We sell spraying equipment to farm contractors. Their battery drones stop too often to change packs, so we want a petrol-electric six-rotor spraying drone that folds for transport.

1. Volume: 100 a year.
2. It carries 30 kg of spray liquid. Our operating permit covers 75 kg at take-off.
3. It hovers for at least 15 minutes with a full load on one fuelling.
4. If the petrol side stops in the air, at least 90 seconds of power remain for landing.
5. In flight it is no more than 3.2 m across, turning blades included. Folded, it fits a trailer bay 1.4 m wide and 1.1 m high. One person folds it without tools, and the arms stay folded on farm tracks.
6. It sprays up to 6 L/min. The pilot can change the droplet size in flight, and nothing drips after shut-off.
7. It fills from our mixing cart, whose nozzle is 32 mm in outside diameter, and drains without being tipped.
8. It works outdoors in rain, dust and crop chemicals, and is hosed down daily: IP56.
9. It survives a 2 g landing on one side.
10. The pilot at a distance, or a person beside the drone, can stop all rotors even if the flight computer has failed.
11. It flies set rows by satellite positioning, gives the pilot a forward view, works with our 2.4 GHz ground station, and can be seen from every side at dusk.
12. A contractor can change a damaged arm in the field with hand tools.
13. Price to us: about 18,000 euros each.

The maker should be a general machine builder with machining, sheet metal, tube work, welding, plastics, printing, painting and electronics assembly. It should also have regular suppliers of castings, forgings, extrusions, composites, mouldings, rubber parts, heat treatment and bought drives.

---

**What 75 kg asks of six rotors**

At 75 kg each rotor lifts 123 N. My mass estimate is nearer 79 kg, or 129 N, so I size for that. Peak thrust is 265 N a rotor, about twice hover.

Blades of 442 mm radius sit 925 mm from the centre. Neighbouring rotors are then also 925 mm apart, which leaves 41 mm between tips. The span is 2 x (925 + 442) = 2,734 mm.

On a 0.61 m2 disc, 129 N takes 1.2 kW ideally and 1.7 kW at a figure of merit of 0.7. That is 5.3 N m at 3,100 rpm. The chosen outrunner gives 5.5 N m lasting, which is a thin margin, and 11 N m peak. It drives the propeller directly. If it overheats on test, a larger motor is needed.

**Petrol to thrust**

The engine could drive the rotors by belts, but every belt would have to cross a folding joint, and every rotor would need pitch control. Instead the engine turns only a generator, and wires cross the joints.

Hover takes 11.4 kW on a 52 V bus. The generator gives 14 kW, and the water-cooled twin 16 kW at 7,500 rpm. At 0.6 kg/kWh, 12.7 kW at the shaft burns 7.6 kg/h, so 3.7 litres (2.8 kg) last about 22 minutes.

A 14S 10 Ah battery holds 518 Wh, or 2.7 minutes of hover. I count on two. Hover takes 220 A at 52 V, within its 250 A rating, but below 45.6 V it takes more. The supplier has to show the voltage under that load, or the battery must grow.

The engine's heat goes to two radiators under the side arms, from 485 to 778 mm out. The rotor discs begin at 483 mm, so nearly the whole of each radiator lies under a rotor, and I fit no fans. The cooling is still to be tested.

**Where 30 litres hang**

Two side tanks would give more ground clearance. If one emptied first, though, 15 kg at 200 mm would leave 29 N m to trim. One tank hangs under a deck between the legs, 72 mm above the ground. It is rotationally moulded in HDPE, which suits a hollow shape at 100 a year. The filler neck has a 40 mm bore for the 32 mm nozzle, and the drain is in the floor.

The fuel tank stands on the deck behind a heat shield, clear of the engine bay.

**Folding past the neighbour**

Arms folded straight down from a hinge 400 mm out would end about 30 mm above the ground, in the mud. These fold sideways by 110 degrees. The pin leans 18 degrees, which lifts the folded rotor about 160 mm above the arms' plane, so that it passes over the next arm. That rotor lies 543 mm from the centre; with the motor's 54 mm radius, the folded drone is about 1.2 m across and 0.9 m high.

A latch on one side would close only one edge of the joint, while thrust and landing bend it in opposite directions. I use a sleeve that works as a union nut. It screws onto an M50 x 2 thread and pulls the whole split face together. Peak thrust puts 265 N x 525 mm = 139 N m on the joint, or 71 N per mm round the thread. Keeping the face shut takes at least 11 kN all round, or about 70 N m on the greased sleeve, more than hands give, and only an O-ring's drag stops it unscrewing. A built-in lever and a catch aren't in the model yet. Unscrewed, the sleeve slides back and frees the hinge. Once the arm is folded, the sleeve is pushed forward into a groove in the joint's inner half, and holds the arm there. Fork, tongue and sleeve are turned and milled from 7075.

**Arms at this price**

Carbon tubes of the same section would save about 1.1 kg of the tubes' 2.6 kg, at several times the cost. The price aim decides for drawn 6061 tube, 40 mm across, with 2 mm walls inboard and 1.5 mm outboard. Where the inner tube leaves its root block, 265 N x 757 mm gives 201 N m and 93 MPa, against a yield of about 240 MPa. Fatigue at the clamp's edge is still to be worked out.

Each root block sits between two laser-cut 3 mm plates. The moment at its middle, 208 N m over 47 mm, puts 4.4 kN into each plate through two dowels.

**Blades that fold and still hold**

At 4,500 rpm each blade pulls outward with 4.2 kN. It swings on a hardened bush seated in both jaws of a milled 7075 clamp, so the pull does not rest on the M5 screw. A spring washer gives the friction. The motor's thrust passes through a headed shaft into the lower of two 6001 bearings.

**Droplets on demand**

Pressure nozzles tie droplet size to flow. A spinning disc sets it by speed. At 4 L/min and 9,000 rpm the 44 mm disc needs 0.067 kg/s x (0.022 m)2 x 942 rad/s = 0.03 N m, which is its motor's lasting torque; the brief's 3 L/min a disc needs 0.023 N m. Two discs, each with its own 4 L/min pump, cover 6 L/min. Anti-drip valves sit on the discs' housings.

The throttle butterfly needs about 0.04 N m (31 N of suction x 0.3 x 4 mm). Its servo gives 0.4 N m lasting.

**Legs and covers**

Each side's two legs and skid are one 20 x 3 mm tube, bent soft. Rails are welded across, and each side is then solution treated, because welding softens 6061. The 5052 deck, which that heat would soften, is welded on next, and the frame is aged last.

The hub shell and canopy are vacuum-formed ABS, since large injection tools would not pay at 100 a year. Lamp lenses, controller trays and root fairings are small and needed six to a drone, so they are injection moulded with draft. Straps, brackets and plates are laser-cut, and bent where needed. Motor parts are turned with their bearing or magnet seats in one chucking.

Engine, generator, the motors' stators and magnet rings, blades, pumps, radiators, battery and avionics are bought, including the camera, satellite receiver and 2.4 GHz radio.

**Leads, hoses and the stop loop**

Two 6 mm2 leads and a signal lead run inside each arm, through a 19 mm passage at the hinge, with 32 mm of slack for folding. Spray hoses stay outside and never enter the hub.

A chafed arm lead could burn before the main fuses blow, so each arm's plus lead has its own slow 80 A fuse on the power board. The fuse has to carry the 110 A of peak thrust for a minute, and to open within a second at 480 A. A 6 mm2 copper lead stands 480 A for (115 x 6 / 480)2 = 2.1 s. The atomizers' thin 52 V leads, which run in the side arms and carry 1 A, each have a 3 A fuse on the same board.

The speed controllers' enable line is a wired loop through an arming switch, a kill switch, a relay in the radio and one in a stop receiver beside it. Any of them stops the rotors without the flight computer. The kill switch is on the hub, inside the ring of turning blades, so a person beside the drone carries a hand-held stop transmitter, which comes with it. The stop receiver's relay opens only on command, as the drone flies out of the transmitter's reach.

**Building and repairing it**

The landing gear with its tanks comes first, then the hub with its engine, then the arms, the upper plate, the canopy, the propellers and the battery. An arm is held by two pinch screws and a root screw, all reached from above. Its terminals lie under the flight controller's tray.

**Check against the brief**

- Load: the tank takes about 30 litres, but only when filled to the brim; to be tested. Take-off mass: missed. The parts, cables, fuel and load come to about 79 kg, 4 kg over. Until that is removed, the permit allows about 26 kg of liquid. I have to find the 4 kg part by part in the landing gear, spray tank, hub plates and machined arm parts, and work out their strength again; if that falls short, carbon arm tubes give 1.1 kg at a higher price.
- Hover time: about 22 minutes by calculation; to be tested.
- Power after engine failure: about two minutes by calculation; to be tested.
- Span: met, 2.73 m. Folded size: met, about 1.2 m by 0.9 m. Tool-free folding: open, as the sleeves lack levers and catches. Held arms: by the sleeve's groove; farm tracks to be tested.
- Spray rate: met on ratings, 8 L/min. Droplet control and drip-free shut-off: to be tested.
- Filling: the bore fits, but an arm crosses 200 mm above the neck. If the buyer's nozzle needs more room, the neck must move. Draining: met, into a shallow tray, as the drain plug is only 66 mm above the ground.
- IP56: to be tested. The motors are open to cooling air and rely on varnished windings and sealed bearings. Crop chemicals: to be tested on the ABS covers and polycarbonate lenses, which some solvents crack.
- 2 g landing on one side: estimated at 120 MPa in the legs, against a yield of about 240; to be tested.
- Independent stop: met for the pilot, by the radio's relay in the wired loop, and for a person beside the drone, by the hand-held transmitter and the stop receiver's relay in the same loop. The transmitter's reach is to be tested.
- Positioning, forward view and radio: provided; to be tested with the ground station. Dusk visibility: a lamp on each of the six arms; to be tested.
- Arm change: met by layout; to be timed. The two side arms take longer, because their hoses must come off and the coolant be refilled.
- Price: not costed; quotes are needed before release. Aluminium arms and vacuum-formed covers serve it.

Weak spots:
- Folded blades are held only by friction and need foam holders on the road. A set for each drone isn't in the model yet.
- The bus is held to 450 A, so all six rotors together reach about 1.6 times hover thrust.
- The bus has no contactor, so the battery keeps it live after a stop, until someone opens the disconnect. One worked by the stop loop has to be added.
- A flat battery in the hand-held stop transmitter goes unnoticed, as its relay opens only on command. That stop has to be tried on the ground before each day's flying, and the transmitter needs a low-battery alarm.
- The atomizer hanger's first resonance is estimated at 165 Hz, close to the 150 Hz at which blades pass at peak speed. It has to be braced.

The model below still lacks the weight savings. I won't release it for building until they are in and the open points settled.

design.py (build123d, millimetres) builds the pieces and their assembly, and ends with product, the parts list, where each made piece names the folder of its shop programs. Its other words: bodies: what moves as one, the first standing still; joins: how the copies of a body hold; joints: a tree, each at 0 in the pose drawn; stops: copies that meet at the end of a range; couples: gears, screws, belts and cables; cables: drawn only; order: each copy with the way it comes from, and how far; show: about six seconds of the product at work; carries: the load of its use; yearly: how many are made in a year; spec: the ratings, loads, sizes and flows of such a product; drives: what moves each axis; tools: tool points with their payload; balances: it walks, flies, swims or balances; tolerances: datums, sizes and fits that matter, by piece. Part 1 of 5:

FILE: design.py
"""Folding petrol-electric crop-spraying hexacopter: 30 kg of load, 75 kg at take-off.

The nose points to -x. Arm 1 points to -y and the others follow anticlockwise. An arm's own frame has x outward
from the hub's axis and z up from the tube's axis.
"""
import functools
import math

from build123d import *


# ---------------------------------------------------------------- layout
ARM_Z = 610
ARM_AZIMUTHS = (270, 330, 30, 90, 150, 210)
ROTOR_ANGLES = (-3, -1, 1, 7, -6, -5)
ROTOR_HANDS = (1, -1, 1, -1, 1, -1)              # 1 turns anticlockwise, seen from above
SIDE_ARMS = (0, 3)                               # these carry a radiator and an atomizer
ROTOR_R = 925
FOLD_R = 400
PITCH = {3: 0.5, 4: 0.7, 5: 0.8, 6: 1.0, 12: 1.75}       # ISO metric coarse
CLEAR = {3: 3.4, 4: 4.5, 5: 5.5, 6: 6.6}                 # clearance holes
CLINCH_HOLE = {3: 4.2, 4: 5.4, 5: 6.4}
DRILL_PAST = 2.5                                 # pitches of tap drill beyond a blind thread
TAPPING_PILOT = 2.3

# ---------------------------------------------------------------- arm tubes and root blocks
TUBE_D, INNER_WALL, OUTER_WALL = 40, 2, 1.5
SOCKET_D = 40.1
INNER_TUBE = (112, 382)                          # from and to, along the arm
OUTER_TUBE = (440, 956)
CLOCK_D, CLOCK_L = 4, 5                          # pins that keep the tubes from turning
CLOCK_PLAY, PIN_PRESS = 0.1, 0.03
PIN_PLAY = 0.03                                  # of pins that slip in, or are set with retaining compound
LEAD_HOLE_R, LEAD_HOLE_D = 790, 20               # leads rise into the controller
DROP_HOLE_R, DROP_HOLE_D = 797, 8                # the atomizer's lead leaves the tube in a bead of sealant
BUNG_D, BUNG_T, BUNG_GRIP = 36.8, 3, 0.4         # keeps water from the hinge out of the hub
LANES = {"plus": (4.5, 3.6, 1), "minus": (4.5, -3.6, 1), "signal": (3, 0, 6)}          # diameter, y and z of the leads in an arm
SPRAY_LANES = {**LANES, "atomizer": (3, 0, -5)}
BLOCK_L, BLOCK_Y, BLOCK_H = 56, (-25.5, 28), 44  # root block, slit on its wider side
BLOCK_R = INNER_TUBE[0] + BLOCK_L / 2
BLOCK_SCREWS, BLOCK_PINCH = ([(x, y) for x in (-21, 21)] for y in (-20.5, 24))
BLOCK_TAP = 8.5
BLOCK_DOWELS, DOWEL_D, DOWEL_L = [(0, -20.5), (0, 23)], 5, 8     # carry the arm's moment, 4.4 kN a face, into the plates
DOWEL_PLAY = 0.07                                # in the plates
TURNED_BLOCKS = (2, 5)                           # on these arms the slit faces the other way, clear of the leg socket
FAIRING_L, FAIRING_W, FAIRING_H, FAIRING_END_D, FAIRING_BORE, FAIRING_WALL = 52, 52, 47, 43, 40.2, 2
DRAFT = 1                                        # of injection-moulded walls

# ---------------------------------------------------------------- folding joint; x = 0 where the halves meet
# The sleeve is a union nut: screwed onto the tongue, its lip pulls on the fork's flange and draws the split faces together.
# Unscrewed, it slides back and frees the hinge. On the folded arm it is pushed forward into the tongue's catch groove, and locks the arm there.
FOLD_ANGLE = 110
FOLD_LEAN = 18                                   # lifts a folded arm over its neighbour
PIN_D, PIN_L, PIN_OFFSET = 6, 26, 16             # the locked sleeve covers both ends of the pin
KNUCKLE_R, KNUCKLE_FILLET, KNUCKLE_RELIEF = 7, 4.2, 10.5
TONGUE_W, TONGUE_PLAY = 14, 0.2
PASSAGE_D = 19
BARREL_D = 45
LOCK_D, LOCK_PITCH = 50, 2                       # M50 x 2, greased
LOCK_CORE = 47.8
LOCK_TRAVEL = 34
SLEEVE = (-18, 37)
SLEEVE_D, SLEEVE_END_D, SLEEVE_TAPER = 55, 51, 9
MOUTH_D, MOUTH_L, LIP_D = LOCK_D + 0.2, 5, BARREL_D + 0.1
FLANGE_D, FLANGE_END = 47.5, 24
SEAL_GROOVE, SEAL_D = (27, 29.65), 48.3          # for O-ring 45 x 2, whose drag keeps the sleeve where it is set
CATCH_X, CATCH_W, CATCH_PLAY = 6.5, 3, 0.2       # where the sleeve's mouth stands in the catch groove
CATCH_R = MOUTH_D / 2 - CATCH_PLAY
TONGUE_THREAD = (SLEEVE[0], 0)
SLEEVE_THREAD = (SLEEVE[0] + MOUTH_L, 2)
LUG_R, LUG_W, LUG_L, LUG_FILLET, LUG_CHAMFER = 32, 14, 22, 5.2, 2
TONGUE_END, FORK_END = -62, SLEEVE[1] + LOCK_TRAVEL + LUG_L
TONGUE_LUG, FORK_LUG = (TONGUE_END + 2, TONGUE_END + 2 + LUG_L), (FORK_END - LUG_L, FORK_END)
COLLAR_D, COLLAR_SEAT, COLLAR_PLAY = 46, 42.6, 0.1               # the fork's lug is a collar of its own, fitted after the sleeve
PINCH_Z, PINCH_SPOT_D, SLIT_W = -27.1, 8, 1.5
SLIT_L, SLIT_TOP, SAW_D = 18, -18, 63            # the slit runs out in the arc of its saw
TONGUE_CLOCK, FORK_CLOCK = -28, 66.5
FLUTES, FLUTE_D, FLUTE_DEPTH, FLUTE_L = 16, 10, 1, 39

# Half sections as (radius, place along the axis).
TONGUE_OUTSIDE = [(BARREL_D / 2 - 0.5, TONGUE_END), (BARREL_D / 2, TONGUE_END + 0.5), (BARREL_D / 2, TONGUE_LUG[0]), (LUG_R - LUG_CHAMFER, TONGUE_LUG[0]),
                  (LUG_R, TONGUE_LUG[0] + LUG_CHAMFER), (LUG_R, TONGUE_LUG[1] - LUG_CHAMFER), (LUG_R - LUG_CHAMFER, TONGUE_LUG[1]), (BARREL_D / 2, TONGUE_LUG[1]),
                  (BARREL_D / 2, TONGUE_THREAD[0] - (LOCK_D - BARREL_D) / 2), (LOCK_D / 2, TONGUE_THREAD[0]), (LOCK_D / 2, 0), (FLANGE_D / 2, 0), (FLANGE_D / 2, KNUCKLE_R)]
TONGUE_INSIDE = [(SOCKET_D / 2 + 0.5, TONGUE_END), (SOCKET_D / 2, TONGUE_END + 0.5), (SOCKET_D / 2, INNER_TUBE[1] - FOLD_R), (14, INNER_TUBE[1] - FOLD_R), (14, -12),
                 (PASSAGE_D / 2, -12), (PASSAGE_D / 2, KNUCKLE_R)]
FORK_OUTSIDE = [(FLANGE_D / 2, -KNUCKLE_R), (FLANGE_D / 2, FLANGE_END), (BARREL_D / 2, FLANGE_END), (BARREL_D / 2, FORK_LUG[0] - 0.8), (BARREL_D / 2 - 0.8, FORK_LUG[0]),
                (COLLAR_SEAT / 2, FORK_LUG[0]), (COLLAR_SEAT / 2, FORK_END)]
FORK_INSIDE = [(PASSAGE_D / 2, -KNUCKLE_R), (PASSAGE_D / 2, 15), (19, 15), (19, OUTER_TUBE[0] - FOLD_R), (SOCKET_D / 2, OUTER_TUBE[0] - FOLD_R),
               (SOCKET_D / 2, FORK_END - 0.5), (SOCKET_D / 2 + 0.5, FORK_END)]
SLEEVE_OUTSIDE = [(SLEEVE_D / 2 - 0.5, SLEEVE[0]), (SLEEVE_D / 2, SLEEVE[0] + 0.5), (SLEEVE_D / 2, SLEEVE[1] - SLEEVE_TAPER), (SLEEVE_END_D / 2, SLEEVE[1])]
SLEEVE_INSIDE = [(MOUTH_D / 2 + 0.3, SLEEVE[0]), (MOUTH_D / 2, SLEEVE[0] + 0.3), (MOUTH_D / 2, SLEEVE_THREAD[0]), (LOCK_D / 2, SLEEVE_THREAD[0]), (LOCK_D / 2, SLEEVE_THREAD[1]),
                 (LOCK_CORE / 2, SLEEVE_THREAD[1]), (LOCK_CORE / 2, FLANGE_END), (LIP_D / 2, FLANGE_END), (LIP_D / 2, SEAL_GROOVE[0]), (SEAL_D / 2, SEAL_GROOVE[0]),
                 (SEAL_D / 2, SEAL_GROOVE[1]), (LIP_D / 2, SEAL_GROOVE[1]), (LIP_D / 2, SLEEVE[1])]

# ---------------------------------------------------------------- motor pod; origin where the rotor's axis meets the tube's
MOUNT = (-53, OUTER_TUBE[1] - ROTOR_R)
MOUNT_R, MOUNT_TOP, MOUNT_WALL, MOUNT_FLANGE_W = 23.5, 33, 4, 70
MOUNT_FLANGE_T = 5                               # the motor's screws end inside its base, clear of the windings
MOUNT_LUG_W, MOUNT_LUG_Z, MOUNT_PINCH_Z = 16, -33, -28
MOUNT_PINCH_X = (-42, 20)
MOUNT_WINDOWS, WINDOW_W, WINDOW_H = (-32, -11, 10), 13, 22
MOUNT_CLOCK = 24
MOUNT_PILOT_D, MOUNT_PILOT_Z = 102, 26.5
MOTOR_SCREWS = [(x, y) for x in (-20, 20) for y in (-29.5, 29.5)]
BASE_D, BASE_Z, BASE_TOP, BASE_PLAY = 108, 27, 39, 0.2
STATOR_D, STATOR_BORE, STATOR_Z, STATOR_L, STATOR_SLOTS, WINDING_OUT = 96, 64, 42, 18, 36, 2.5
BEARING_BORE, BEARING_D, BEARING_W, BEARING_RING = 12, 28, 8, 17.1                                    # 6001
BEARING_Z = (MOUNT_TOP, 56)
SEAT_D = BEARING_D - 0.02                        # N7, with retaining compound against the heat
BOND = 0.04                                      # play of a bonded round seat
BASE_VENTS, BASE_VENT_D, BASE_VENT_R = 12, 10, 24.5              # six of them open between the mount's flanges
LEAD_WINDOW = (-41, 12, 22)                      # place, width and length of the opening for the phase leads
DUCT_W = 30
BELL_D, BELL_BORE, BELL_Z, BELL_RIM, BELL_TOP, BELL_HUB_D = 106, 103.2, 40, 68, 74, 42
MAGNETS, MAGNET_BORE, MAGNET_T = 42, 96.8, 1.4   # the rest of the ring is the iron behind them
BELL_CEILING = BEARING_Z[1] + BEARING_W + 2
FAN_CHANNELS, FAN_W, FAN_H, FAN_R = 16, 10, 3, (34, 50)          # vanes under the ceiling draw air up through the base and across the coils
OUTLET_SAW, OUTLET_DEPTH = 16, 4.5               # the air leaves by a row of slots in the rim
SHAFT_HEAD_D, SHAFT_HEAD_L, SHAFT_PRESS, SHAFT_PLAY, SHAFT_TAP = 18, 3, 0.03, 0.01, 12
SHAFT_END = MOUNT_TOP + 0.5                      # short of the lower bearing's face, so that its screw clamps bell, rings and spacer against the head
THRUST_RING = (16.5, BEARING_BORE + 0.1, BELL_CEILING - BEARING_Z[1] - BEARING_W)      # outside, bore, length
BEARING_SPACER = (*THRUST_RING[:2], BEARING_Z[1] - BEARING_Z[0] - BEARING_W)
BASE_OUTSIDE = [(BASE_D / 2 - 1, BASE_Z), (BASE_D / 2, BASE_Z + 1), (BASE_D / 2, BASE_TOP - 1), (BASE_D / 2 - 1, BASE_TOP), (STATOR_BORE / 2 + 1, BASE_TOP),
                (STATOR_BORE / 2 + 1, STATOR_Z), ((STATOR_BORE - BOND) / 2, STATOR_Z), ((STATOR_BORE - BOND) / 2, STATOR_Z + STATOR_L - 0.5),
                (STATOR_BORE / 2 - 0.5, STATOR_Z + STATOR_L), (18, STATOR_Z + STATOR_L), (18, BEARING_Z[1] + BEARING_W)]
BASE_INSIDE = [((MOUNT_PILOT_D + BASE_PLAY) / 2, BASE_Z), ((MOUNT_PILOT_D + BASE_PLAY) / 2, MOUNT_TOP), (BEARING_D / 2 + 0.5, MOUNT_TOP),
               (SEAT_D / 2, MOUNT_TOP + 0.5), (SEAT_D / 2, MOUNT_TOP + BEARING_W), (12, MOUNT_TOP + BEARING_W), (12, BEARING_Z[1]),
               (SEAT_D / 2, BEARING_Z[1]), (SEAT_D / 2, BEARING_Z[1] + BEARING_W - 0.5), (BEARING_D / 2 + 0.5, BEARING_Z[1] + BEARING_W)]
BELL_OUTSIDE = [(BELL_D / 2, BELL_Z), (BELL_D / 2, BELL_RIM - 1), (BELL_D / 2 - 1, BELL_RIM), (BELL_HUB_D / 2, BELL_TOP - 3), (BELL_HUB_D / 2, BELL_TOP)]
BELL_INSIDE = [(BELL_BORE / 2, BELL_Z), (BELL_BORE / 2, STATOR_Z + STATOR_L + 1), (FAN_R[1], STATOR_Z + STATOR_L + 1), (FAN_R[1], BELL_CEILING - FAN_H - 0.3),
               (FAN_R[1] - 0.3, BELL_CEILING - FAN_H), (FAN_R[0], BELL_CEILING - FAN_H), (FAN_R[0], BELL_CEILING),
               (BEARING_BORE / 2, BELL_CEILING), (BEARING_BORE / 2, BELL_TOP - 0.5), (BEARING_BORE / 2 + 0.5, BELL_TOP)]
FAN_PATH = (FAN_R[0] - FAN_W / 2, FAN_R[1] - FAN_W / 2 - 0.6)     # radii of the centres of a channel's two ends
OUTLET_R = (BELL_D + OUTLET_SAW) / 2 - OUTLET_DEPTH
SHAFT_OUTSIDE = [(BEARING_BORE / 2 - 0.5, SHAFT_END), ((BEARING_BORE - SHAFT_PLAY) / 2, SHAFT_END + 0.5), ((BEARING_BORE - SHAFT_PLAY) / 2, BELL_CEILING),
                 ((BEARING_BORE + SHAFT_PRESS) / 2, BELL_CEILING + 0.5), ((BEARING_BORE + SHAFT_PRESS) / 2, BELL_TOP),
                 (SHAFT_HEAD_D / 2, BELL_TOP), (SHAFT_HEAD_D / 2, BELL_TOP + SHAFT_HEAD_L - 0.5), (SHAFT_HEAD_D / 2 - 0.5, BELL_TOP + SHAFT_HEAD_L)]

# ---------------------------------------------------------------- propeller
PIVOT_R, CLAMP_W, CLAMP_WAIST, HUB_T, CAP_T = 34, 32, 16, 7, 5
POST_L, POST_W, POST_CORNER = 33, 13, 3
HUB_SCREWS = [(x, y) for x in (-11, 11) for y in (-11, 11)]      # four M4 on a circle of 31
HUB_PILOT_PLAY, HUB_PILOT_L = 0.1, 3.5
HUB_SCREW_SINK, HUB_SINK_D, PIVOT_SINK, PIVOT_SINK_D = 4, 8, 1.5, 12
CAP_POCKET, CAP_CHAMFER = (24, 8, 1.5), 0.8
BUSH_D, BUSH_BORE, BUSH_PLAY = 8, 5.2, 0.1
BUSH_SEAT, BUSH_FIT = 1.5, 0.03                  # the bush stands in hub and cap, and bears the blade's pull of 4.2 kN at 4500 rpm
ROOT_R, ROOT_T, WASHER_T, WASHER_D = 14, 8, 0.5, 24
SPRING_D, SPRING_BORE, SPRING_GAP = 22, 8.4, 0.8          # the wave spring that gives the blade its friction; its crown bears on the washer
POST_H = ROOT_T + 2 * WASHER_T + SPRING_GAP
BUSH_L = POST_H + 2 * BUSH_SEAT
BLADE_Z = BELL_TOP + HUB_T + WASHER_T + ROOT_T / 2
BLADE_DROOP = 8                                  # of the tip, at rest
CAP_Z = BELL_TOP + HUB_T + POST_H
# Radius, leading and trailing edge across the blade, their heights, thickness.
BLADE_ROWS = [(55, 13.5, 13.5, 0, 0, 7), (75, 18, 19, 2.5, -1.5, 7.5), (110, 25, 31, 7, -5, 7), (140, 29, 39, 10.5, -8, 6.5), (168, 30, 41, 12, -8.5, 6.5),
              (205, 28.5, 36, 10.5, -7, 5.5), (255, 26, 31, 8.5, -5, 4.5), (315, 23.5, 25, 6.5, -3.5, 4), (375, 20.5, 18, 5, -2, 3),
              (412, 17.5, 13.5, 4, -1, 2.5), (434, 14, 11, 3, -0.5, 2), (442, 9, 9, 2, 0, 1.5)]
POST_REACH = (PIVOT_R - POST_L / 2 + POST_CORNER, POST_W / 2 - POST_CORNER)
BLADE_SWING = 180 - math.degrees(math.atan2(POST_REACH[1], POST_REACH[0]) + math.asin((ROOT_R + POST_CORNER) / math.hypot(*POST_REACH)))

# ---------------------------------------------------------------- speed controller; origin on the tube's axis, under its middle
CONTROLLER_R, CONTROLLER_L, CONTROLLER_W, CONTROLLER_CORNER = 807, 118, 48, 6
TRAY_Z, TRAY_FLOOR, TRAY_TOP, TRAY_WALL = 12, 24.5, MOUNT_TOP, 2.2
DUCT_FLOOR, STRAP_RIB, STRAP_PILOT_L = 25.9, 6.4, 6.3
COVER_SCREWS = [(x, y) for x in (-54.5, 54.5) for y in (-17, 17)]
COVER_FLANGE, COVER_L, COVER_W, COVER_ROOF, COVER_FIN, COVER_PAD = 2.5, 100, 40, 43, 48, 51
COVER_POCKET, COVER_CORNER, POCKET_CORNER = (94, 35, 7), 3, 4.5
PAD_END, FIN_START, PAD_CHAMFER = -14, -8, 6
FINS, FIN_T, FIN_GAP = 8, 1.5, 4
STRAP_X, STRAP_W, STRAP_T, STRAP_TOP, STRAP_HOLE_Z = -39, 12, 1, 22, 17.5
DUCT_END = ROTOR_R - CONTROLLER_R - 47
COVER_GASKET_T, COVER_Z = 1, TRAY_TOP + 0.8      # the gasket is squeezed by a fifth
PHASE_D, PHASE_PITCH, PHASE_Z = 3.5, 6, 29.5     # the phase leads leave through a rubber bung under the cover's edge
DUCT_BUNG_X, DUCT_BUNG_T, DUCT_DRAFT = CONTROLLER_L / 2 - TRAY_WALL, 3, 3

# ---------------------------------------------------------------- lamp; z runs outward from the tube's end
LENS_D, LENS_H, LENS_SPIGOT_D, LENS_SPIGOT_L, LENS_RIBS = 44, 22, TUBE_D - 2 * OUTER_WALL - 0.3, 8, 16
LENS_WALL, LENS_RIB, LENS_CROWN, LENS_ROOM_R = 2.5, 2.2, 20, 15
LAMP_BOARD_D, LAMP_BOARD_Z, BOARD_T = 32, -5.6, 1.6

# ---------------------------------------------------------------- radiator and atomizer, in the arm's frame
RADIATOR = (485, 778)
RADIATOR_W, RADIATOR_TOP, RADIATOR_H = 114, -35, 28
RADIATOR_STRAPS, RADIATOR_STRAP_W, RADIATOR_STRAP_T = (515, 735), 18, 1.5
RADIATOR_FOOT, RADIATOR_SCREW_Y, RADIATOR_PORT_Y = 41, 51, 42
SADDLE_W, SADDLE_T, SADDLE_RISE, SADDLE_SQUEEZE = 34, 10, 22, 2
ATOMIZER_R, ATOMIZER_TOP, ATOMIZER_D, ATOMIZER_H = 845, -44, 40, 40
SPINNER_D, SPINNER_H, SPINNER_SHAFT, SPINNER_NOSE = 24, 26, 6, 4
SPINNER_SCREWS, SPINNER_TAP, SPINNER_RELIEF = [(0, -8), (0, 8)], 5, 4
ATOMIZER_SCREWS = [(16 * math.cos(math.radians(a)), 16 * math.sin(math.radians(a))) for a in (90, 210, 330)]
FEED_Z, FEED_R, FEED_D, FEED_TAP, ATOMIZER_TAP = -33, 8, 3, 7.5, 7
DISC_D, DISC_Z, DISC_H, DISC_FLOOR = 44, -51, 9, 2          # its motor keeps 9000 rpm at the full 4 L/min
DISC_HUB_D, DISC_RIM_BORE, DISC_RIM_H, DISC_GROOVES, DISC_GROOVE_W, DISC_KEY_H = 10, 26, 7, 18, 3, 2
VALVE_L = 28
HANGER_T, HANGER_BEND, HANGER_LEAD_D = 3, 4, 7
HANGER_SHELF_W, HANGER_OVERHANG = 42, 30         # its web runs on past the inner pinch screw, over the atomizer

# ---------------------------------------------------------------- hub
SHELL_Z, SHELL_RIM, SHELL_T, SHELL_DRAFT, SHELL_EDGE = 580, 642, 2, 2, 5
LOBE_R = 178
HUB_QUARTER = [(169, 63, 8), (132, 127, 10), (118, 134, 12), (108, 131, 8), (62, 145, 8), (42, LOBE_R, 8)]      # corner and its radius
PLATE_T, PLATE_INSET = 3, 6
LOWER_Z, UPPER_Z = ARM_Z - BLOCK_H / 2 - PLATE_T, ARM_Z + BLOCK_H / 2
ARM_HOLE_D = 41
CANOPY_SKIRT, CANOPY_BRIM, CANOPY_TOP, CANOPY_T, CANOPY_GAP = 638, 646, 683, 2, 0.6
CANOPY_ROWS = [(CANOPY_BRIM, [(153, 56, 8), (118, 114, 8), (58, 138, 8)]), (674, [(124, 66, 8), (92, 106, 8), (54, 111, 8)]),
               (CANOPY_TOP, [(114, 69, 8), (82, 99, 8), (52, 102, 8)])]
SCOOP_ROWS = [(658, 40, 127), (669, 50, 109.5), (682, 62, 104.5)]       # height, half length and back of the scoop in each flank
CANOPY_SCREW_R = 166
PANE_AT, PANE_SIZE, PANE_HOLE_D, PANE_PITCH = (0, 10), (28, 70, 1), 12, 20
PANE_GLUE = 0.15
SEAL_T, SEAL_GAP = 1.2, 1                        # sealing washers, free and fitted
FLOOR_SEAL_T = 4                                 # foam rings between shell and lower plate, squeezed by a quarter
GASKET_W, GASKET_T = 7, 3
LEG_AT = (117, 113)
LEG_D, LEG_WALL, LEG_BEND, LEG_PLAY = 20, 3, 70, 0.2          # T6 again after welding; 120 MPa in a landing at 2 g on one skid
LEG_SOCKET_W, LEG_SOCKET_TAIL = 26, 26
LEG_HOLE_D, LEG_LEAD_IN = 22, 1                  # the legs pass the lower plate freely, and spring into their sockets
LEG_SOCKET_SCREWS = [(-19.5, -7.5), (-19.5, 7.5)]
LEG_BOLT_Z = 612
RAIL_VENT_D = 3                                  # in each leg, under the rail's end: the rail breathes in welding and heat treatment
SPACER_D, SPACER_TAP = 8, 10
SPACERS = [(sx * x, sy * y) for x, y in ((149, 36), (52, 100)) for sx in (-1, 1) for sy in (-1, 1)]
SHELL_SCREWS = [(-152, 0), (152, 0), (-44, -128), (44, -128), (-44, 128), (44, 128)]
GLAND_X, GLAND_HOLES, GLAND_HOLE_D, GLAND_SIZE = 130, (-22.5, -7.5, 7.5, 22.5), 11, (24, 72, 4)
POWER_BOARD = [(-56, -42), (56, -42), (80, -30), (140, -30), (140, 30), (80, 30), (56, 42), (-56, 42)]
POWER_BOARD_SCREWS = [(x, s * y) for x, y in ((-50, 36), (46, 36), (108, 24)) for s in (-1, 1)]
POWER_BOARD_T, POWER_BOARD_Z = 2, LOWER_Z + 10
POWER_TERMINAL, SIGNAL_PLUG_R, ATOMIZER_PLUG = (31.5, 7), 18, (35.5, 20.5)     # on the power board, in each arm's frame
TERMINAL_H = 8                                   # of a lug on its screw terminal, over the board
ARM_FUSE, ARM_FUSE_R = (12, 8, 5), 27            # on the power board, beside each arm's plus terminal
AUX_AT, AUX_SIZE, AUX_Z = (0, 66), (100, 56), UPPER_Z + 8
GAP_PAD_AT, GAP_PAD_SIZE = (0, 2), (60, 30, 6)   # leads the converters' heat into the upper plate
POWER_PLUGS = {"flight": (-51, 0), "stop": (-51, -16), "auxiliary": (54, 0)}
AUX_PLUGS = {"bus": (44.5, -8), "radio": (45, 10), "ignition": (27, -23), "engine": (15, -23), "flight": (-8, -23), "meter": (-27, -23),
             "coolant": (-32, 23), "pump 1": (-8, 23), "pump 2": (16, 23)}
AUX_SCREWS = [(x, y) for x in (-45.5, 45.5) for y in (-23.5, 23.5)]
AVIONICS = {"RTK receiver": ((-42, -64), (54, 40, 16)), "Engine controller": ((38, -64), (64, 42, 18)), "Radio": ((88, 0), (40, 56, 16)),
            "Stop receiver": ((72, 58), (38, 26, 16))}
AVIONICS_SCREW_X = 14
FLIGHT_SIZE, FLIGHT_PAD_T = (80, 50, 20), 3
HATCH, HATCH_COVER = (76, 72, 12), (96, 74, 2)   # the arms' terminals lie under the flight controller's tray
HATCH_SCREWS = [(x, y) for x in (-43, 43) for y in (-31, 31)]
LOWER_WINDOWS = [(10, 0, 90, 50), (-84, 0, 52, 44), (0, -76, 72, 44, 12), (0, 76, 72, 44, 12)]
UPPER_WINDOWS = [(-102, 0, 70, 56), (136, 0, 30, 40), (58, 0, 18, 44), (74, -119, 22, 16), (70, 117, 24, 16)]
CAMERA_Z, CAMERA_SIZE, CAMERA_SCREW, CAMERA_LEAD_D = 620, (44, 32, 34), 14, 6
ANTENNA_Z, ANTENNA_AT, ANTENNA_L = 607, (0.36, 0.72), 82
SWITCH_Z, SWITCH_AT, BULKHEAD_D = 610, (0.5, 0.82), 6.2          # kill and arming switches
MAST_AT, MAST_D, MAST_TOP, MAST_SOCKET = (-86, -157), 6, 733, 10
MAST_FOOT_D, MAST_FOOT_H, MAST_BRACKET_T, MAST_BRACKET_W = 10, 60, 4, 26
MAST_SCREWS = [(MAST_AT[0] + x, -118) for x in (-7, 7)]
PUCK_D, PUCK_H = 54, 13
HEADER_AT, HEADER_D, HEADER_Z = (-86, 174), 50, (545, 612)       # the coolant's filler stands above the radiators, beside the hub
HEADER_SCREWS = [(x, -y) for x, y in MAST_SCREWS]
HOSE_Z = 570                                     # of the hose that crosses between cradle and hub
HEADER_INLET, HEADER_OUTLET = (35, 0, HOSE_Z), (25, 25, HEADER_Z[0] + 8)

# ---------------------------------------------------------------- landing gear, deck and tanks
SKID_Y, SKID_CORNER_X, KNEE_Z = 300, 311, 562
RAIL_Z, RAIL_Y, RAIL_BEND_X = 272, 190, 172
DECK_Z, DECK_T, DECK_W, DECK_Y, DECK_FLANGE, DECK_BEND = RAIL_Z + LEG_D / 2, 2, 288, (-198, 334), 32, 2
DECK_FLANGE_L = 2 * RAIL_Y - LEG_D - 0.6          # the flanges' ends are welded to the rails too
TANK_W, TANK_WALL, TANK_EDGE, TANK_BOTTOM, TANK_LOBE_TOP = 272, 3.5, 12, 72, 372        # it takes 30 litres
TANK_SEAT, TANK_CROWN = RAIL_Z - LEG_D / 2, DECK_Z - 3.5          # the crown stands between the rails with 1 of play, and takes the load's side force
TANK_SIDE = [(-288, 200, 22), (-99, TANK_BOTTOM, 40), (170, TANK_BOTTOM, 80), (340, 86, 25), (340, TANK_SEAT, 18), (182, TANK_SEAT, 10.3), (176, TANK_CROWN, 13),
             (-176, TANK_CROWN, 13), (-182, TANK_SEAT, 10.3), (-206, TANK_SEAT, 6), (-206, TANK_LOBE_TOP, 14), (-288, TANK_LOBE_TOP, 18)]
FILLER_Y, FILLER_D, FILLER_H, FILLER_PITCH = -246, 50, 18, 3
FILLER_BORE, NECK_FLANGE = 44, 3                 # the necks are spin-welded in
TANK_BEADS, BEAD_R, BEAD_DEPTH = (-110, 25, 200), 40, 5          # stiffen the sides
OUTLET_AT, VENT_AT, OUTLET_D = (108, 128), (-100, 110), 22       # dip pipe and float vent come in through the crown
DRAIN_AT, DRAIN_BORE, DRAIN_D, DRAIN_PITCH, DRAIN_L = (0, 40), 28, 20, 1.5, 14          # in the floor
GROMMET_WALL, GROMMET_LIP, GROMMET_SQUEEZE = 3, 2, 0.3
TANK_STRAPS, TANK_STRAP_W, TANK_STRAP_T, TANK_STRAP_HOLE_Z = (-55, 125), 30, 1.5, 264
TANK_STRAP_SLOT, TANK_STRAP_JOGGLE = 10.5, (246, 216)            # the slots let the tank be drawn up to the rails
# The fuel tank stands outboard of the engine bay, behind a heat shield, with open sky over its filler.
FUEL_AT, FUEL_SIZE, FUEL_WALL, FUEL_EDGE = (0, 248), (236, 160, 116), 3, 14        # 3.7 litres for 20 minutes' hover, in fuel-grade polyethylene
FUEL_FILLER_AT, FUEL_FILLER_D, FUEL_FILLER_BORE, FUEL_FILLER_H = (-80, 42), 36, 32, 16
FUEL_OUTLET, FUEL_SENDER, FUEL_OUTLET_D, FUEL_PIPE_L = (0, -28), (0, 28), 14, 40
CLUNK_AT, CLUNK_D, CLUNK_L = (78, -28), 12, 22   # on a limp tail, it follows the fuel into every corner
FUEL_GROOVE, BATTERY_GROOVE = 8, 3               # tank and battery are waisted for their straps
BATTERY_AT, BATTERY_SIZE = (-81, -66), (196, 114, 62)            # it slides out toward the nose, with its strap, once two thumb screws are out
BATTERY_SOCKET = (-80, 13)                       # along the battery, and above its foot
FUEL_WAIST, BATTERY_WAIST = FUEL_SIZE[0] - 2 * FUEL_GROOVE, BATTERY_SIZE[0] - 2 * BATTERY_GROOVE
PAD_SEAT, PAD_T = 2, 3                           # the foam under battery and fuel tank is squeezed by a third
FUEL_PAD, FUEL_PAD_X = (12, 120), 96
SHIELD_W, SHIELD_H, SHIELD_FOOT, SHIELD_T, SHIELD_GAP = FUEL_SIZE[0], 140, 21, 1, 6
SHIELD_Y = FUEL_AT[1] - FUEL_SIZE[1] / 2 - SHIELD_GAP
SHIELD_SCREWS, SHIELD_BUMPERS = [(x, SHIELD_Y - 12) for x in (-80, 0, 80)], [(-60, 96), (60, 96)]
HAT_W, HAT_T, HAT_FOOT, HAT_HOLE = 25, 1.5, 20, 12.5
PUMP_AT, PUMP_SCREW_X, PUMP_PORT = [(34, -75), (34, 75)], 46, (-24, 31)
METER_AT, STRAINER_AT, DISCONNECT_AT, DECK_UNIT_SCREW_X = (10, 0), (117, 74), (102, -150), 22
PORT_Z, PORT_Y, PORT_X = 30, 9, 26               # the barbs of meter and strainer, over the deck, beside their screws and from their middle

# ---------------------------------------------------------------- generator set; origin on the crankshaft under the hub's axis
CRANK_Z = 488
CRADLE_T, CRADLE_Z = 4, 557
ISOLATORS, ISOLATOR_D = [(x, y) for x in (-70, 70) for y in (-54, 54)], 28
ENGINE_BOSSES = [(x, y) for x in (-44, 24) for y in (-24, 24)]
CYLINDER_X, HEAD_Y, HEAD_D = -5, 122, 82
INTAKE_Z, INTAKE_X, INTAKE_D = -24, -142, 44
ENGINE_INLET, ENGINE_OUTLET, FUEL_INLET = (22, 138, -16), (42, -134, 8), (-108, -32, INTAKE_Z)
COOLANT_D, COOLANT_BARB = 13, 10                 # the hoses' outside and bore
FILTER_D, FILTER_L = 76, 58
EXHAUST_Y, EXHAUST_Z, EXHAUST_SCREW_Y = 84, -42, 28
SILENCER, SILENCER_D, TAILPIPE_END = (-22, 114), 44, 140          # both blow aft, into free air between the legs
GENERATOR_X, GENERATOR_RIM, GENERATOR_END, GENERATOR_D, GENERATOR_STATOR_D, GENERATOR_FOOT_D = 36, 57, 112, 144, 124, 68
LEAD_X, LEAD_GUARD = 45, (50.5, 52)              # a guard on the stator keeps the phase leads off the rotor's rim
GENERATOR_SCREWS = [(y, z) for y in (-17, 17) for z in (-17, 17)]
CRANK_D, CRANK_TAPER, TAPER_SLOPE, CRANK_THREAD, CRANK_END = 20, (90, 110), 0.1, 12, 134        # the rotor is drawn onto a 1:5 taper
KEY, KEY_AT, ROTOR_WASHER = (10, 5, 5), (95, 0, 6), (35, 13, 5)
SERVO_AT, SERVO_SCREW_X, SERVO_SHAFT_X = (-92, 0, INTAKE_Z + 22), 24, -9
THROTTLE_X, THROTTLE_BORE, THROTTLE_SPINDLE, THROTTLE_IDLE = SERVO_AT[0] + SERVO_SHAFT_X, 28, 8, 10
BOTTLE_AT, BOTTLE_D, BOTTLE_Z = (-80, -106), 50, (412, 532)
HUNG = {"Coolant bottle": ((-80, -78), 8), "Rectifier": ((72, 96), 16), "Coolant pump": ((-76, 96), 12), "Ignition module": ((72, -96), 16)}     # place, half screw pitch
PUMP_INLET, PUMP_OUTLET, RECTIFIER_INLET, RECTIFIER_OUTLET = (0, -22, -24), (32, 0, -16), (-44, 0, -16), (20, 40, -37)        # tips of their barbs
CRADLE_OUTLINE = [(-96, -85, 5), (30, -85, 10), (46, -104, 6), (96, -104, 6), (96, -39, 4), (48, -39, 8), (48, 39, 8), (96, 39, 4),          # open over the generator's rotor
                  (96, 104, 6), (46, 104, 6), (20, 64, 12), (-30, 60, 12), (-54, 104, 6), (-96, 104, 6)]
CRADLE_WINDOWS = [(-10, 0, 44, 70), (-74, 0, 26, 64), (-10, -62, 64, 26)]

UP = (Align.CENTER, Align.CENTER, Align.MIN)
CUT = Mode.SUBTRACT


# ================================================================ features that the pieces share
def rod(d, start, end, mode=Mode.ADD):
    """A cylinder from start to end."""
    way = Vector(end) - Vector(start)
    with Locations(Plane(origin=start, z_dir=way)):
        Cylinder(d / 2, way.length, align=UP, mode=mode)


def block(x, y, z, mode=Mode.ADD):
    """A box between two values on each axis."""
    with Locations((min(x), min(y), min(z))):
        Box(abs(x[1] - x[0]), abs(y[1] - y[0]), abs(z[1] - z[0]), align=Align.MIN, mode=mode)


def hole(d, at, way, depth):
    rod(d, at, Vector(at) + Vector(way) * depth, CUT)


def tapped(d, at, way, depth):
    """A blind metric thread, with its tap drill running on."""
    hole(d, at, way, depth)
    hole(d - PITCH[d], at, way, depth + DRILL_PAST * PITCH[d])


def shifted(corners, by, closed):
    """Corners (x, y, radius) moved to their left by so much; the radii stay concentric."""
    out, n = [], len(corners)
    for k, (x, y, r) in enumerate(corners):
        here = Vector(x, y)
        ahead = Vector(*corners[(k + 1) % n][:2]) - here if closed or k < n - 1 else here - Vector(*corners[k - 1][:2])
        behind = here - Vector(*corners[k - 1][:2]) if closed or k else ahead
        a, b = behind.normalized(), ahead.normalized()
        p = here + Vector(-a.Y - b.Y, a.X + b.X) * (by / (1 + a.dot(b)))
        out.append((p.X, p.Y, r and max(r - math.copysign(1, a.cross(b).Z) * by, 0.5)))
    return out


def turn(before, here, after, r):
    """Start, middle and end of the arc that rounds a corner."""
    a, b = (here - before).normalized(), (after - here).normalized()
    half = math.radians(a.get_angle(b)) / 2
    return here - a * r * math.tan(half), here + (b - a).normalized() * (r / math.cos(half) - r), here + b * r * math.tan(half)


def chain(points, radii, closed):
    """Lines and arcs through the points."""
    n = len(points)
    arcs = [turn(points[k - 1], p, points[(k + 1) % n], r) if r else (p, p, p) for k, (p, r) in enumerate(zip(points, radii))]
    edges = []
    for k, arc in enumerate(arcs):
        if radii[k]:
            edges.append(Edge.make_three_point_arc(*arc))
        if (closed or k < n - 1) and (arcs[(k + 1) % n][0] - arc[2]).length > 1e-6:
            edges.append(Edge.make_line(arc[2], arcs[(k + 1) % n][0]))
    return Wire(edges)


def outline(corners, inset=0):
    """A face from anticlockwise corners (x, y) or (x, y, radius)."""
    corners = shifted([(*c, 0)[:3] for c in corners], inset, True)
    return Face(chain([Vector(x, y) for x, y, _ in corners], [r for *_, r in corners], True))


def strip(middle, t):
    """The section of bent sheet about its middle line (x, y, radius)."""
    return outline(shifted(middle, -t / 2, False) + shifted(middle, t / 2, False)[::-1])


def oblong(x, y, r):
    return outline([(x[0], y[0], r), (x[1], y[0], r), (x[1], y[1], r), (x[0], y[1], r)])


def centred(length, width, r):
    return oblong((-length / 2, length / 2), (-width / 2, width / 2), r)


def fourfold(quarter):
    """The corners of an outline that is symmetric about both axes."""
    half = quarter + [(-x, y, r) for x, y, r in quarter[::-1]]
    return half + [(-x, -y, r) for x, y, r in half]


def about_z(outside, inside):
    """The half section of a turned piece whose axis is z."""
    return Plane.XZ * outline(outside + inside[::-1])


def about_x(outside, inside):
    return outline([(x, r) for r, x in inside + outside[::-1]])


def polar(r, degrees):
    return r * math.cos(math.radians(degrees)), r * math.sin(math.radians(degrees))


HUB_PLAN = fourfold(HUB_QUARTER)
NOSE_WALL, ANTENNA_WALL, SWITCH_WALL = 11, 19, 3
ARM_FRAMES = [Pos(0, 0, ARM_Z) * Rot(0, 0, a) for a in ARM_AZIMUTHS]
LEG_FRAMES = [Pos(sx * LEG_AT[0], sy * LEG_AT[1], ARM_Z) * Rot(0, 0, a) for sx, sy, a in ((-1, -1, 210), (1, -1, 330), (1, 1, 30), (-1, 1, 150))]
BLOCKS = [f * Pos(BLOCK_R, 0, 0) * Rot(0, 0, 180 * (k in TURNED_BLOCKS)) for k, f in enumerate(ARM_FRAMES)]
DOWEL_SEAT = DOWEL_L - PLATE_T + 0.5
HINGE_PLANE = Plane.XY.rotated((FOLD_LEAN, 0, 0))
PIN_FRAME = HINGE_PLANE.location * Pos(0, PIN_OFFSET)
FOLDED = PIN_FRAME * Rot(0, 0, FOLD_ANGLE) * Pos(0, -PIN_OFFSET)         # the folded outer arm's frame


def shell_inset(z):
    return (SHELL_RIM - z) * math.tan(math.radians(SHELL_DRAFT))


def on_wall(k, share, z):
    """A plane on the outside of the shell's wall k; its z points outward, its y up."""
    a, b = Vector(*HUB_PLAN[k][:2]), Vector(*HUB_PLAN[k + 1][:2])
    along = (b - a).normalized()
    out = Vector(along.Y, -along.X)
    return Plane(a + (b - a) * share - out * shell_inset(z) + Vector(0, 0, z), along, out - Vector(0, 0, math.tan(math.radians(SHELL_DRAFT))))


def plan_of(frames, points):
    """Where points of the given frames lie, seen from above."""
    return [tuple((f * Pos(*p)).position)[:2] for f in frames for p in points]


CAMERA_PLANE = on_wall(NOSE_WALL, 0.5, CAMERA_Z)
ANTENNA_PLANES = [on_wall(ANTENNA_WALL, s, ANTENNA_Z) for s in ANTENNA_AT]
SWITCH_PLANES = [on_wall(SWITCH_WALL, s, SWITCH_Z) for s in SWITCH_AT]
BLOCK_HOLES, PINCH_HOLES, DOWEL_HOLES, ROOT_HOLES = (plan_of(BLOCKS, points) for points in (BLOCK_SCREWS, BLOCK_PINCH, BLOCK_DOWELS, [(0, 0)]))
UPPER_SCREWS = BLOCK_HOLES + plan_of(LEG_FRAMES, LEG_SOCKET_SCREWS) + SPACERS
PLATE_SCREWS = UPPER_SCREWS + PINCH_HOLES
SHELL_STANDOFFS = SHELL_SCREWS + MAST_SCREWS + HEADER_SCREWS
LEG_HOLES = plan_of(LEG_FRAMES, [(0, 0)])
CANOPY_SCREWS = [polar(CANOPY_SCREW_R, a) for a in ARM_AZIMUTHS]
AUX_HOLES = [(AUX_AT[0] + x, AUX_AT[1] + y) for x, y in AUX_SCREWS]
AVIONICS_HOLES = [(x + s * AVIONICS_SCREW_X, y) for (x, y), _ in AVIONICS.values() for s in (-1, 1)]
HUNG_HOLES = [(x + s * half, y) for (x, y), half in HUNG.values() for s in (-1, 1)]
DECK_TOP, UPPER_TOP = DECK_Z + DECK_T, UPPER_Z + PLATE_T
FUEL, BATTERY, STRAINER = Pos(*FUEL_AT, DECK_TOP), Pos(*BATTERY_AT, DECK_TOP) * Rot(0, 0, 90), Pos(*STRAINER_AT, DECK_TOP) * Rot(0, 0, 90)
PUMPS, METER, DISCONNECT = [Pos(*at, DECK_TOP) for at in PUMP_AT], Pos(*METER_AT, DECK_TOP), Pos(*DISCONNECT_AT, DECK_TOP)
FUEL_HOLES, BATTERY_HOLES = (plan_of([f], [(s * (w / 2 + HAT_HOLE), 0) for s in (-1, 1)]) for f, w in ((FUEL, FUEL_WAIST), (BATTERY, BATTERY_WAIST)))
UNIT_HOLES = plan_of(PUMPS, [(-PUMP_SCREW_X, 0), (PUMP_SCREW_X, 0)]) + plan_of([METER, STRAINER, DISCONNECT], [(-DECK_UNIT_SCREW_X, 0), (DECK_UNIT_SCREW_X, 0)])
DECK_NUTS = FUEL_HOLES + BATTERY_HOLES + UNIT_HOLES + SHIELD_SCREWS
SHELL_HOLES = (      # diameter, a point on the outside, the way in
    [(ARM_HOLE_D, (*polar(LOBE_R + 2, a), ARM_Z), (*polar(-1, a), 0)) for a in ARM_AZIMUTHS]
    + [(d, (*p, SHELL_Z), (0, 0, 1)) for d, points in ((LEG_D + 1, LEG_HOLES), (ISOLATOR_D + 2, ISOLATORS), (CLEAR[3], SHELL_STANDOFFS),
                                                       (GLAND_HOLE_D + 1, [(s * GLAND_X, y) for s in (-1, 1) for y in GLAND_HOLES])) for p in points]
    + [(BULKHEAD_D, tuple(p.origin), tuple(-p.z_dir)) for p in ANTENNA_PLANES + SWITCH_PLANES]
    + [(d, tuple(CAMERA_PLANE.from_local_coords((x, 0, 0))), tuple(-CAMERA_PLANE.z_dir)) for d, x in ((CLEAR[3], -CAMERA_SCREW), (CAMERA_LEAD_D, 0), (CLEAR[3], CAMERA_SCREW))])
CANOPY_HOLES = [(CLEAR[3], (*p, CANOPY_BRIM)) for p in CANOPY_SCREWS] + [(PANE_HOLE_D, (PANE_AT[0], PANE_AT[1] + s * PANE_PITCH, CANOPY_TOP)) for s in (-1, 0, 1)]
LOOP_PATH = [Vector(s * x, y, z) for s, side in ((-1, 1), (1, -1)) for x, y, z in [(LEG_AT[0], -LEG_AT[1], UPPER_Z), (LEG_AT[0], -LEG_AT[1], KNEE_Z), (SKID_CORNER_X, -SKID_Y, LEG_D / 2)][::side]]
LEG_WAYS = [(LOOP_PATH[2] - LOOP_PATH[1]).normalized(), (LOOP_PATH[3] - LOOP_PATH[4]).normalized()]
RAIL_ENDS = [knee + way * ((RAIL_Z - KNEE_Z) / way.Z) for knee, way in zip((LOOP_PATH[1], LOOP_PATH[4]), LEG_WAYS)]
RAIL_PATH = [RAIL_ENDS[0], Vector(-RAIL_BEND_X, -RAIL_Y, RAIL_Z), Vector(RAIL_BEND_X, -RAIL_Y, RAIL_Z), RAIL_ENDS[1]]
RAIL_SETBACK = 4                                 # the blank ends short of the leg's axis, so that the notch leaves no feather edge


# ================================================================ arms
def make_root_block():
    """Clamps the arm tube: the two screws of its slit side come down through the upper plate."""
    with BuildPart() as p:
        block((-BLOCK_L / 2, BLOCK_L / 2), BLOCK_Y, (-BLOCK_H / 2, BLOCK_H / 2))
        hole(SOCKET_D, (-BLOCK_L / 2, 0, 0), (1, 0, 0), BLOCK_L)
        chamfer(p.edges().filter_by(GeomType.CIRCLE), 0.5)
        for s in (-1, 1):
            for x, y in BLOCK_SCREWS:
                tapped(4, (x, y, s * BLOCK_H / 2), (0, 0, -s), BLOCK_TAP)
            for x, y in BLOCK_DOWELS:
                hole(DOWEL_D - PIN_PRESS, (x, y, s * BLOCK_H / 2), (0, 0, -s), DOWEL_SEAT)
                hole(DOWEL_D - 0.2, (x, y, s * BLOCK_H / 2), (0, 0, -s), DOWEL_SEAT + 1.5)
        for x, y in BLOCK_PINCH:
            hole(CLEAR[4], (x, y, 0), (0, 0, 1), BLOCK_H)
            hole(4, (x, y, 0), (0, 0, -1), BLOCK_H)
        block((-BLOCK_L, BLOCK_L), (0, BLOCK_Y[1]), (-SLIT_W / 2, SLIT_W / 2), CUT)
        hole(CLOCK_D + CLOCK_PLAY, (0, 0, 0), (0, 0, 1), BLOCK_H)
    return p.part


def tube_holes(outer):
    """Diameter, place along the arm and side of each hole in an arm tube."""
    pin = CLOCK_D + CLOCK_PLAY
    if not outer:
        return [(pin, BLOCK_R, (0, 0, 1)), (pin, FOLD_R + TONGUE_CLOCK, (0, 1, 0))]
    return [(pin, FOLD_R + FORK_CLOCK, (0, 1, 0)), (pin, ROTOR_R + MOUNT_CLOCK, (0, 1, 0)), (LEAD_HOLE_D, LEAD_HOLE_R, (0, 0, 1))]


SPRAY_TUBE_HOLES = tube_holes(True) + [(DROP_HOLE_D, DROP_HOLE_R, (0, 0, -1))]


def arm_tube(span, wall, holes):
    with BuildPart() as p:
        with BuildSketch(Plane.YZ):
            Circle(TUBE_D / 2)
            Circle(TUBE_D / 2 - wall, mode=CUT)
        extrude(amount=span[1] - span[0])
        for d, r, side in holes:
            hole(d, (r - span[0], 0, 0), side, TUBE_D)
    return p.part


def make_inner_tube():
    return arm_tube(INNER_TUBE, INNER_WALL, tube_holes(False))


def make_outer_tube():
    return arm_tube(OUTER_TUBE, OUTER_WALL, tube_holes(True))


def make_spray_tube():
    return arm_tube(OUTER_TUBE, OUTER_WALL, SPRAY_TUBE_HOLES)


def bung(lanes):
    with BuildPart() as p:
        with BuildSketch():
            Circle(BUNG_D / 2)
            for d, y, z in lanes.values():
                with Locations((y, z)):
                    Circle((d - BUNG_GRIP) / 2, mode=CUT)
        extrude(amount=BUNG_T)
    return p.part


def make_arm_bung():
    return bung(LANES)

def make_spray_arm_bung():
    return bung(SPRAY_LANES)


FAIRING_FOOT = Plane.YZ.rotated((0, SHELL_DRAFT, 0))
FAIRING_ROWS = [(0, FAIRING_W, FAIRING_H, 3), (18, 47.5, 45.4, 10), (36, 44.6, 44, 18), (FAIRING_L, FAIRING_END_D, FAIRING_END_D, FAIRING_END_D / 2 - 0.2)]


def fairing_room():
    """The hollow of the fairing: cored out at the foot, and a seat on the tube at the tip."""
    length, seat = FAIRING_L + 2, FAIRING_BORE / 2
    with BuildPart() as p:
        loft([Plane.YZ.offset(x) * centred(w, h, r) for x, w, h, r in ((-2, FAIRING_W - 2 * FAIRING_WALL, FAIRING_H - 2 * FAIRING_WALL, 1), (18, 43.5, 41.4, 8), (44, 36, 36, 17))], ruled=True)
        with Locations(Plane.YZ.offset(-2)):
            Cone(seat + length * math.tan(math.radians(DRAFT)), seat, length, align=UP)
    return p.part


def make_root_fairing():
    """Blends the round tube into the square foot on the hub, and is bedded over the shell's opening in sealant; the tube slides through it."""
    with BuildPart() as p:
        loft([(Plane.YZ.offset(x) if x else FAIRING_FOOT) * centred(w, h, r) for x, w, h, r in FAIRING_ROWS])
        add(fairing_room(), mode=CUT)
    return p.part


def knuckle_outline(way):
    """What a hinge half keeps, seen along the pin: its split face, the knuckle and the slanted stop face."""
    slant = polar(30, 90 - FOLD_ANGLE / 2)
    corners = [(0, -40), (way * 100, -40), (way * 100, PIN_OFFSET + slant[1]), (way * slant[0], PIN_OFFSET + slant[1]), (0, PIN_OFFSET)]
    with BuildSketch() as s:
        add(outline(corners[::way]))
        with Locations((0, PIN_OFFSET)):
            Circle(KNUCKLE_R)
        near = [v for v in s.vertices() if abs(math.hypot(v.X, v.Y - PIN_OFFSET) - KNUCKLE_R) < 0.01 and abs(v.Y - PIN_OFFSET) > 1]
        fillet(near, KNUCKLE_FILLET)
    return s.sketch


def lug_outline(d, reach):
    """A barrel with its pinch lug, seen along the tube."""
    with BuildSketch() as s:
        Circle(d / 2)
        Rectangle(LUG_W, reach, align=(Align.CENTER, Align.MAX))
        fillet([v for v in s.vertices() if -d / 2 < v.Y < -1], LUG_FILLET)
    return s.sketch


def pinch_holes(x):
    hole(PINCH_SPOT_D, (x, LUG_W / 2, PINCH_Z), (0, 1, 0), LUG_R)
    hole(CLEAR[4], (x, 0, PINCH_Z), (0, 1, 0), LUG_W)
    hole(4, (x, 0, PINCH_Z), (0, -1, 0), LUG_W)


def hinge_half(outside, inside, way, end, clock):
    """What fork and tongue share: the slit socket, the split face, the knuckle and the holes of both pins."""
    with BuildPart() as p:
        revolve(about_x(outside, inside), Axis.X)
        extrude(HINGE_PLANE * knuckle_outline(way), LUG_R + 8, both=True, mode=Mode.INTERSECT)
        with Locations(PIN_FRAME):
            Cylinder((PIN_D + PIN_PLAY) / 2, LOCK_D, mode=CUT)
        block((end, end - way * SLIT_L), (-SLIT_W / 2, SLIT_W / 2), (-LUG_R, SLIT_TOP), CUT)
        hole(SAW_D, (end - way * SLIT_L, -SLIT_W / 2, SLIT_TOP - SAW_D / 2), (0, 1, 0), SLIT_W)
        hole(CLOCK_D + PIN_PLAY, (clock, 0, 0), (0, 1, 0), BARREL_D)
    return p.part


def make_hinge_tongue():
    """The inner half, with the sleeve's thread and the catch groove."""
    with BuildPart() as p:
        add(hinge_half(TONGUE_OUTSIDE, TONGUE_INSIDE, -1, TONGUE_END, TONGUE_CLOCK))
        with BuildSketch(Plane.YZ.offset(TONGUE_LUG[0])):
            Circle(LUG_R + 1)
            add(lug_outline(BARREL_D, LUG_R + 4), mode=CUT)
        extrude(amount=LUG_L, mode=CUT)
        pinch_holes(sum(TONGUE_LUG) / 2)
        with Locations(PIN_FRAME):
            for s in (-1, 1):
                rod(2 * KNUCKLE_RELIEF, (0, 0, s * TONGUE_W / 2), (0, 0, s * LOCK_D / 2), CUT)
        with BuildSketch(Plane(FOLDED * Plane.YZ.offset(CATCH_X - CATCH_PLAY).location)):
            Circle(CATCH_R + CATCH_W)
            Circle(CATCH_R, mode=CUT)
        extrude(amount=KNUCKLE_RELIEF, mode=CUT)
    return p.part


def make_hinge_fork():
    """The outer half, on which the sleeve slides between flange and collar."""
    with BuildPart() as p:
        add(hinge_half(FORK_OUTSIDE, FORK_INSIDE, 1, FORK_END, FORK_CLOCK))
        with Locations(PIN_FRAME):
            Box(2 * KNUCKLE_RELIEF, 2 * PIN_OFFSET, TONGUE_W + TONGUE_PLAY, mode=CUT)
    return p.part


def make_pinch_collar():
    """Draws the fork's slit end onto the outer tube."""
    with BuildPart() as p:
        extrude(Plane.YZ * lug_outline(COLLAR_D, LUG_R), LUG_L)
        chamfer(p.faces().sort_by(Axis.Z)[0].edges().filter_by(Axis.Y), LUG_CHAMFER)
        hole(COLLAR_SEAT + COLLAR_PLAY, (0, 0, 0), (1, 0, 0), LUG_L)
        block((0, LUG_L), (-SLIT_W / 2, SLIT_W / 2), (-LUG_R, 0), CUT)
        pinch_holes(LUG_L / 2)
    return p.part


def make_lock_sleeve():
    with BuildPart() as p:
        revolve(about_x(SLEEVE_OUTSIDE, SLEEVE_INSIDE), Axis.X)
        with BuildSketch(Plane.YZ.offset(SLEEVE[0])):
            with PolarLocations((SLEEVE_D + FLUTE_D) / 2 - FLUTE_DEPTH, FLUTES):
                Circle(FLUTE_D / 2)
        extrude(amount=FLUTE_L, mode=CUT)
    return p.part


# ================================================================ motor pods
def mount_profile(bore):
    """The extruded section of the motor mount: clamp, two uprights and the motor's flanges."""
    flange = MOUNT_TOP - MOUNT_FLANGE_T
    with BuildSketch() as s:
        Circle(MOUNT_R)
        for side in (-1, 1):
            upright = [(MOUNT_R - MOUNT_WALL, 0), (MOUNT_R, 0), (MOUNT_R, flange, 1), (MOUNT_FLANGE_W / 2, flange), (MOUNT_FLANGE_W / 2, MOUNT_TOP), (MOUNT_R - MOUNT_WALL, MOUNT_TOP)]
            add(outline([(side * c[0], *c[1:]) for c in upright][::side]))
        add(oblong((-MOUNT_LUG_W / 2, MOUNT_LUG_W / 2), (MOUNT_LUG_Z, 0), 1.5))
        Circle(bore / 2, mode=CUT)
    return s.sketch


def make_motor_mount():
    with BuildPart() as p:
        extrude(Plane.YZ.offset(MOUNT[0]) * mount_profile(SOCKET_D), MOUNT[1] - MOUNT[0])
        block(MOUNT, (-SLIT_W / 2, SLIT_W / 2), (MOUNT_LUG_Z, 0), CUT)
        with BuildSketch(Plane.XY.offset(MOUNT_PILOT_Z)):
            Circle(MOUNT_PILOT_D)
            Circle(MOUNT_PILOT_D / 2, mode=CUT)
        extrude(amount=MOUNT_TOP, mode=CUT)
        with BuildSketch(Plane.XZ):
            with Locations([(x, 0) for x in MOUNT_WINDOWS]):
                SlotOverall(WINDOW_H, WINDOW_W, rotation=90)
        extrude(amount=MOUNT_R, both=True, mode=CUT)
        for x, y in MOTOR_SCREWS:
            hole(CLEAR[4], (x, y, MOUNT_TOP), (0, 0, -1), MOUNT_FLANGE_T)
        for x in MOUNT_PINCH_X:
            hole(CLEAR[4], (x, 0, MOUNT_PINCH_Z), (0, 1, 0), MOUNT_LUG_W / 2)
            hole(4, (x, 0, MOUNT_PINCH_Z), (0, -1, 0), MOUNT_LUG_W / 2)
        hole(CLOCK_D - PIN_PRESS, (MOUNT_CLOCK, 0, 0), (0, 1, 0), MOUNT_R)
    return p.part


def make_motor_base():
    """Carries the stator on its outside and both bearings in its bore."""
    with BuildPart() as p:
        revolve(about_z(BASE_OUTSIDE, BASE_INSIDE), Axis.Z)
        with BuildSketch():
            with PolarLocations(BASE_VENT_R, BASE_VENTS):
                Circle(BASE_VENT_D / 2)
            with Locations((LEAD_WINDOW[0], 0)):
                SlotOverall(LEAD_WINDOW[2], LEAD_WINDOW[1], rotation=90)
        extrude(amount=BELL_TOP, mode=CUT)
        block((-BASE_D, -MOUNT_PILOT_D / 4), (-DUCT_W / 2 - 0.5, DUCT_W / 2 + 0.5), (BASE_Z, MOUNT_TOP), CUT)
        for x, y in MOTOR_SCREWS:
            hole(4, (x, y, MOUNT_TOP), (0, 0, 1), BASE_TOP - MOUNT_TOP)
    return p.part


def make_motor_bell():
    """Its ceiling is a centrifugal fan. It is balanced with magnets and shaft to grade G 6.3, by putty between the vanes."""
    with BuildPart() as p:
        revolve(about_z(BELL_OUTSIDE, BELL_INSIDE), Axis.Z)
        with BuildSketch(Plane.XY.offset(BELL_CEILING - FAN_H)):
            with PolarLocations(sum(FAN_PATH) / 2, FAN_CHANNELS):
                SlotCenterToCenter(FAN_PATH[1] - FAN_PATH[0], FAN_W)
            with PolarLocations(OUTLET_R, FAN_CHANNELS):
                Circle(OUTLET_SAW / 2)
        extrude(amount=FAN_H, mode=CUT)
        for x, y in HUB_SCREWS:
            hole(4, (x, y, BELL_TOP), (0, 0, -1), BELL_TOP - BELL_CEILING)
    return p.part


def make_motor_shaft():
    """Its head takes the thrust from the bell and centres the blade hub."""
    with BuildPart() as p:
        revolve(about_z(SHAFT_OUTSIDE, [(0, SHAFT_END), (0, BELL_TOP + SHAFT_HEAD_L)]), Axis.Z)
        tapped(5, (0, 0, SHAFT_END), (0, 0, 1), SHAFT_TAP)
    return p.part
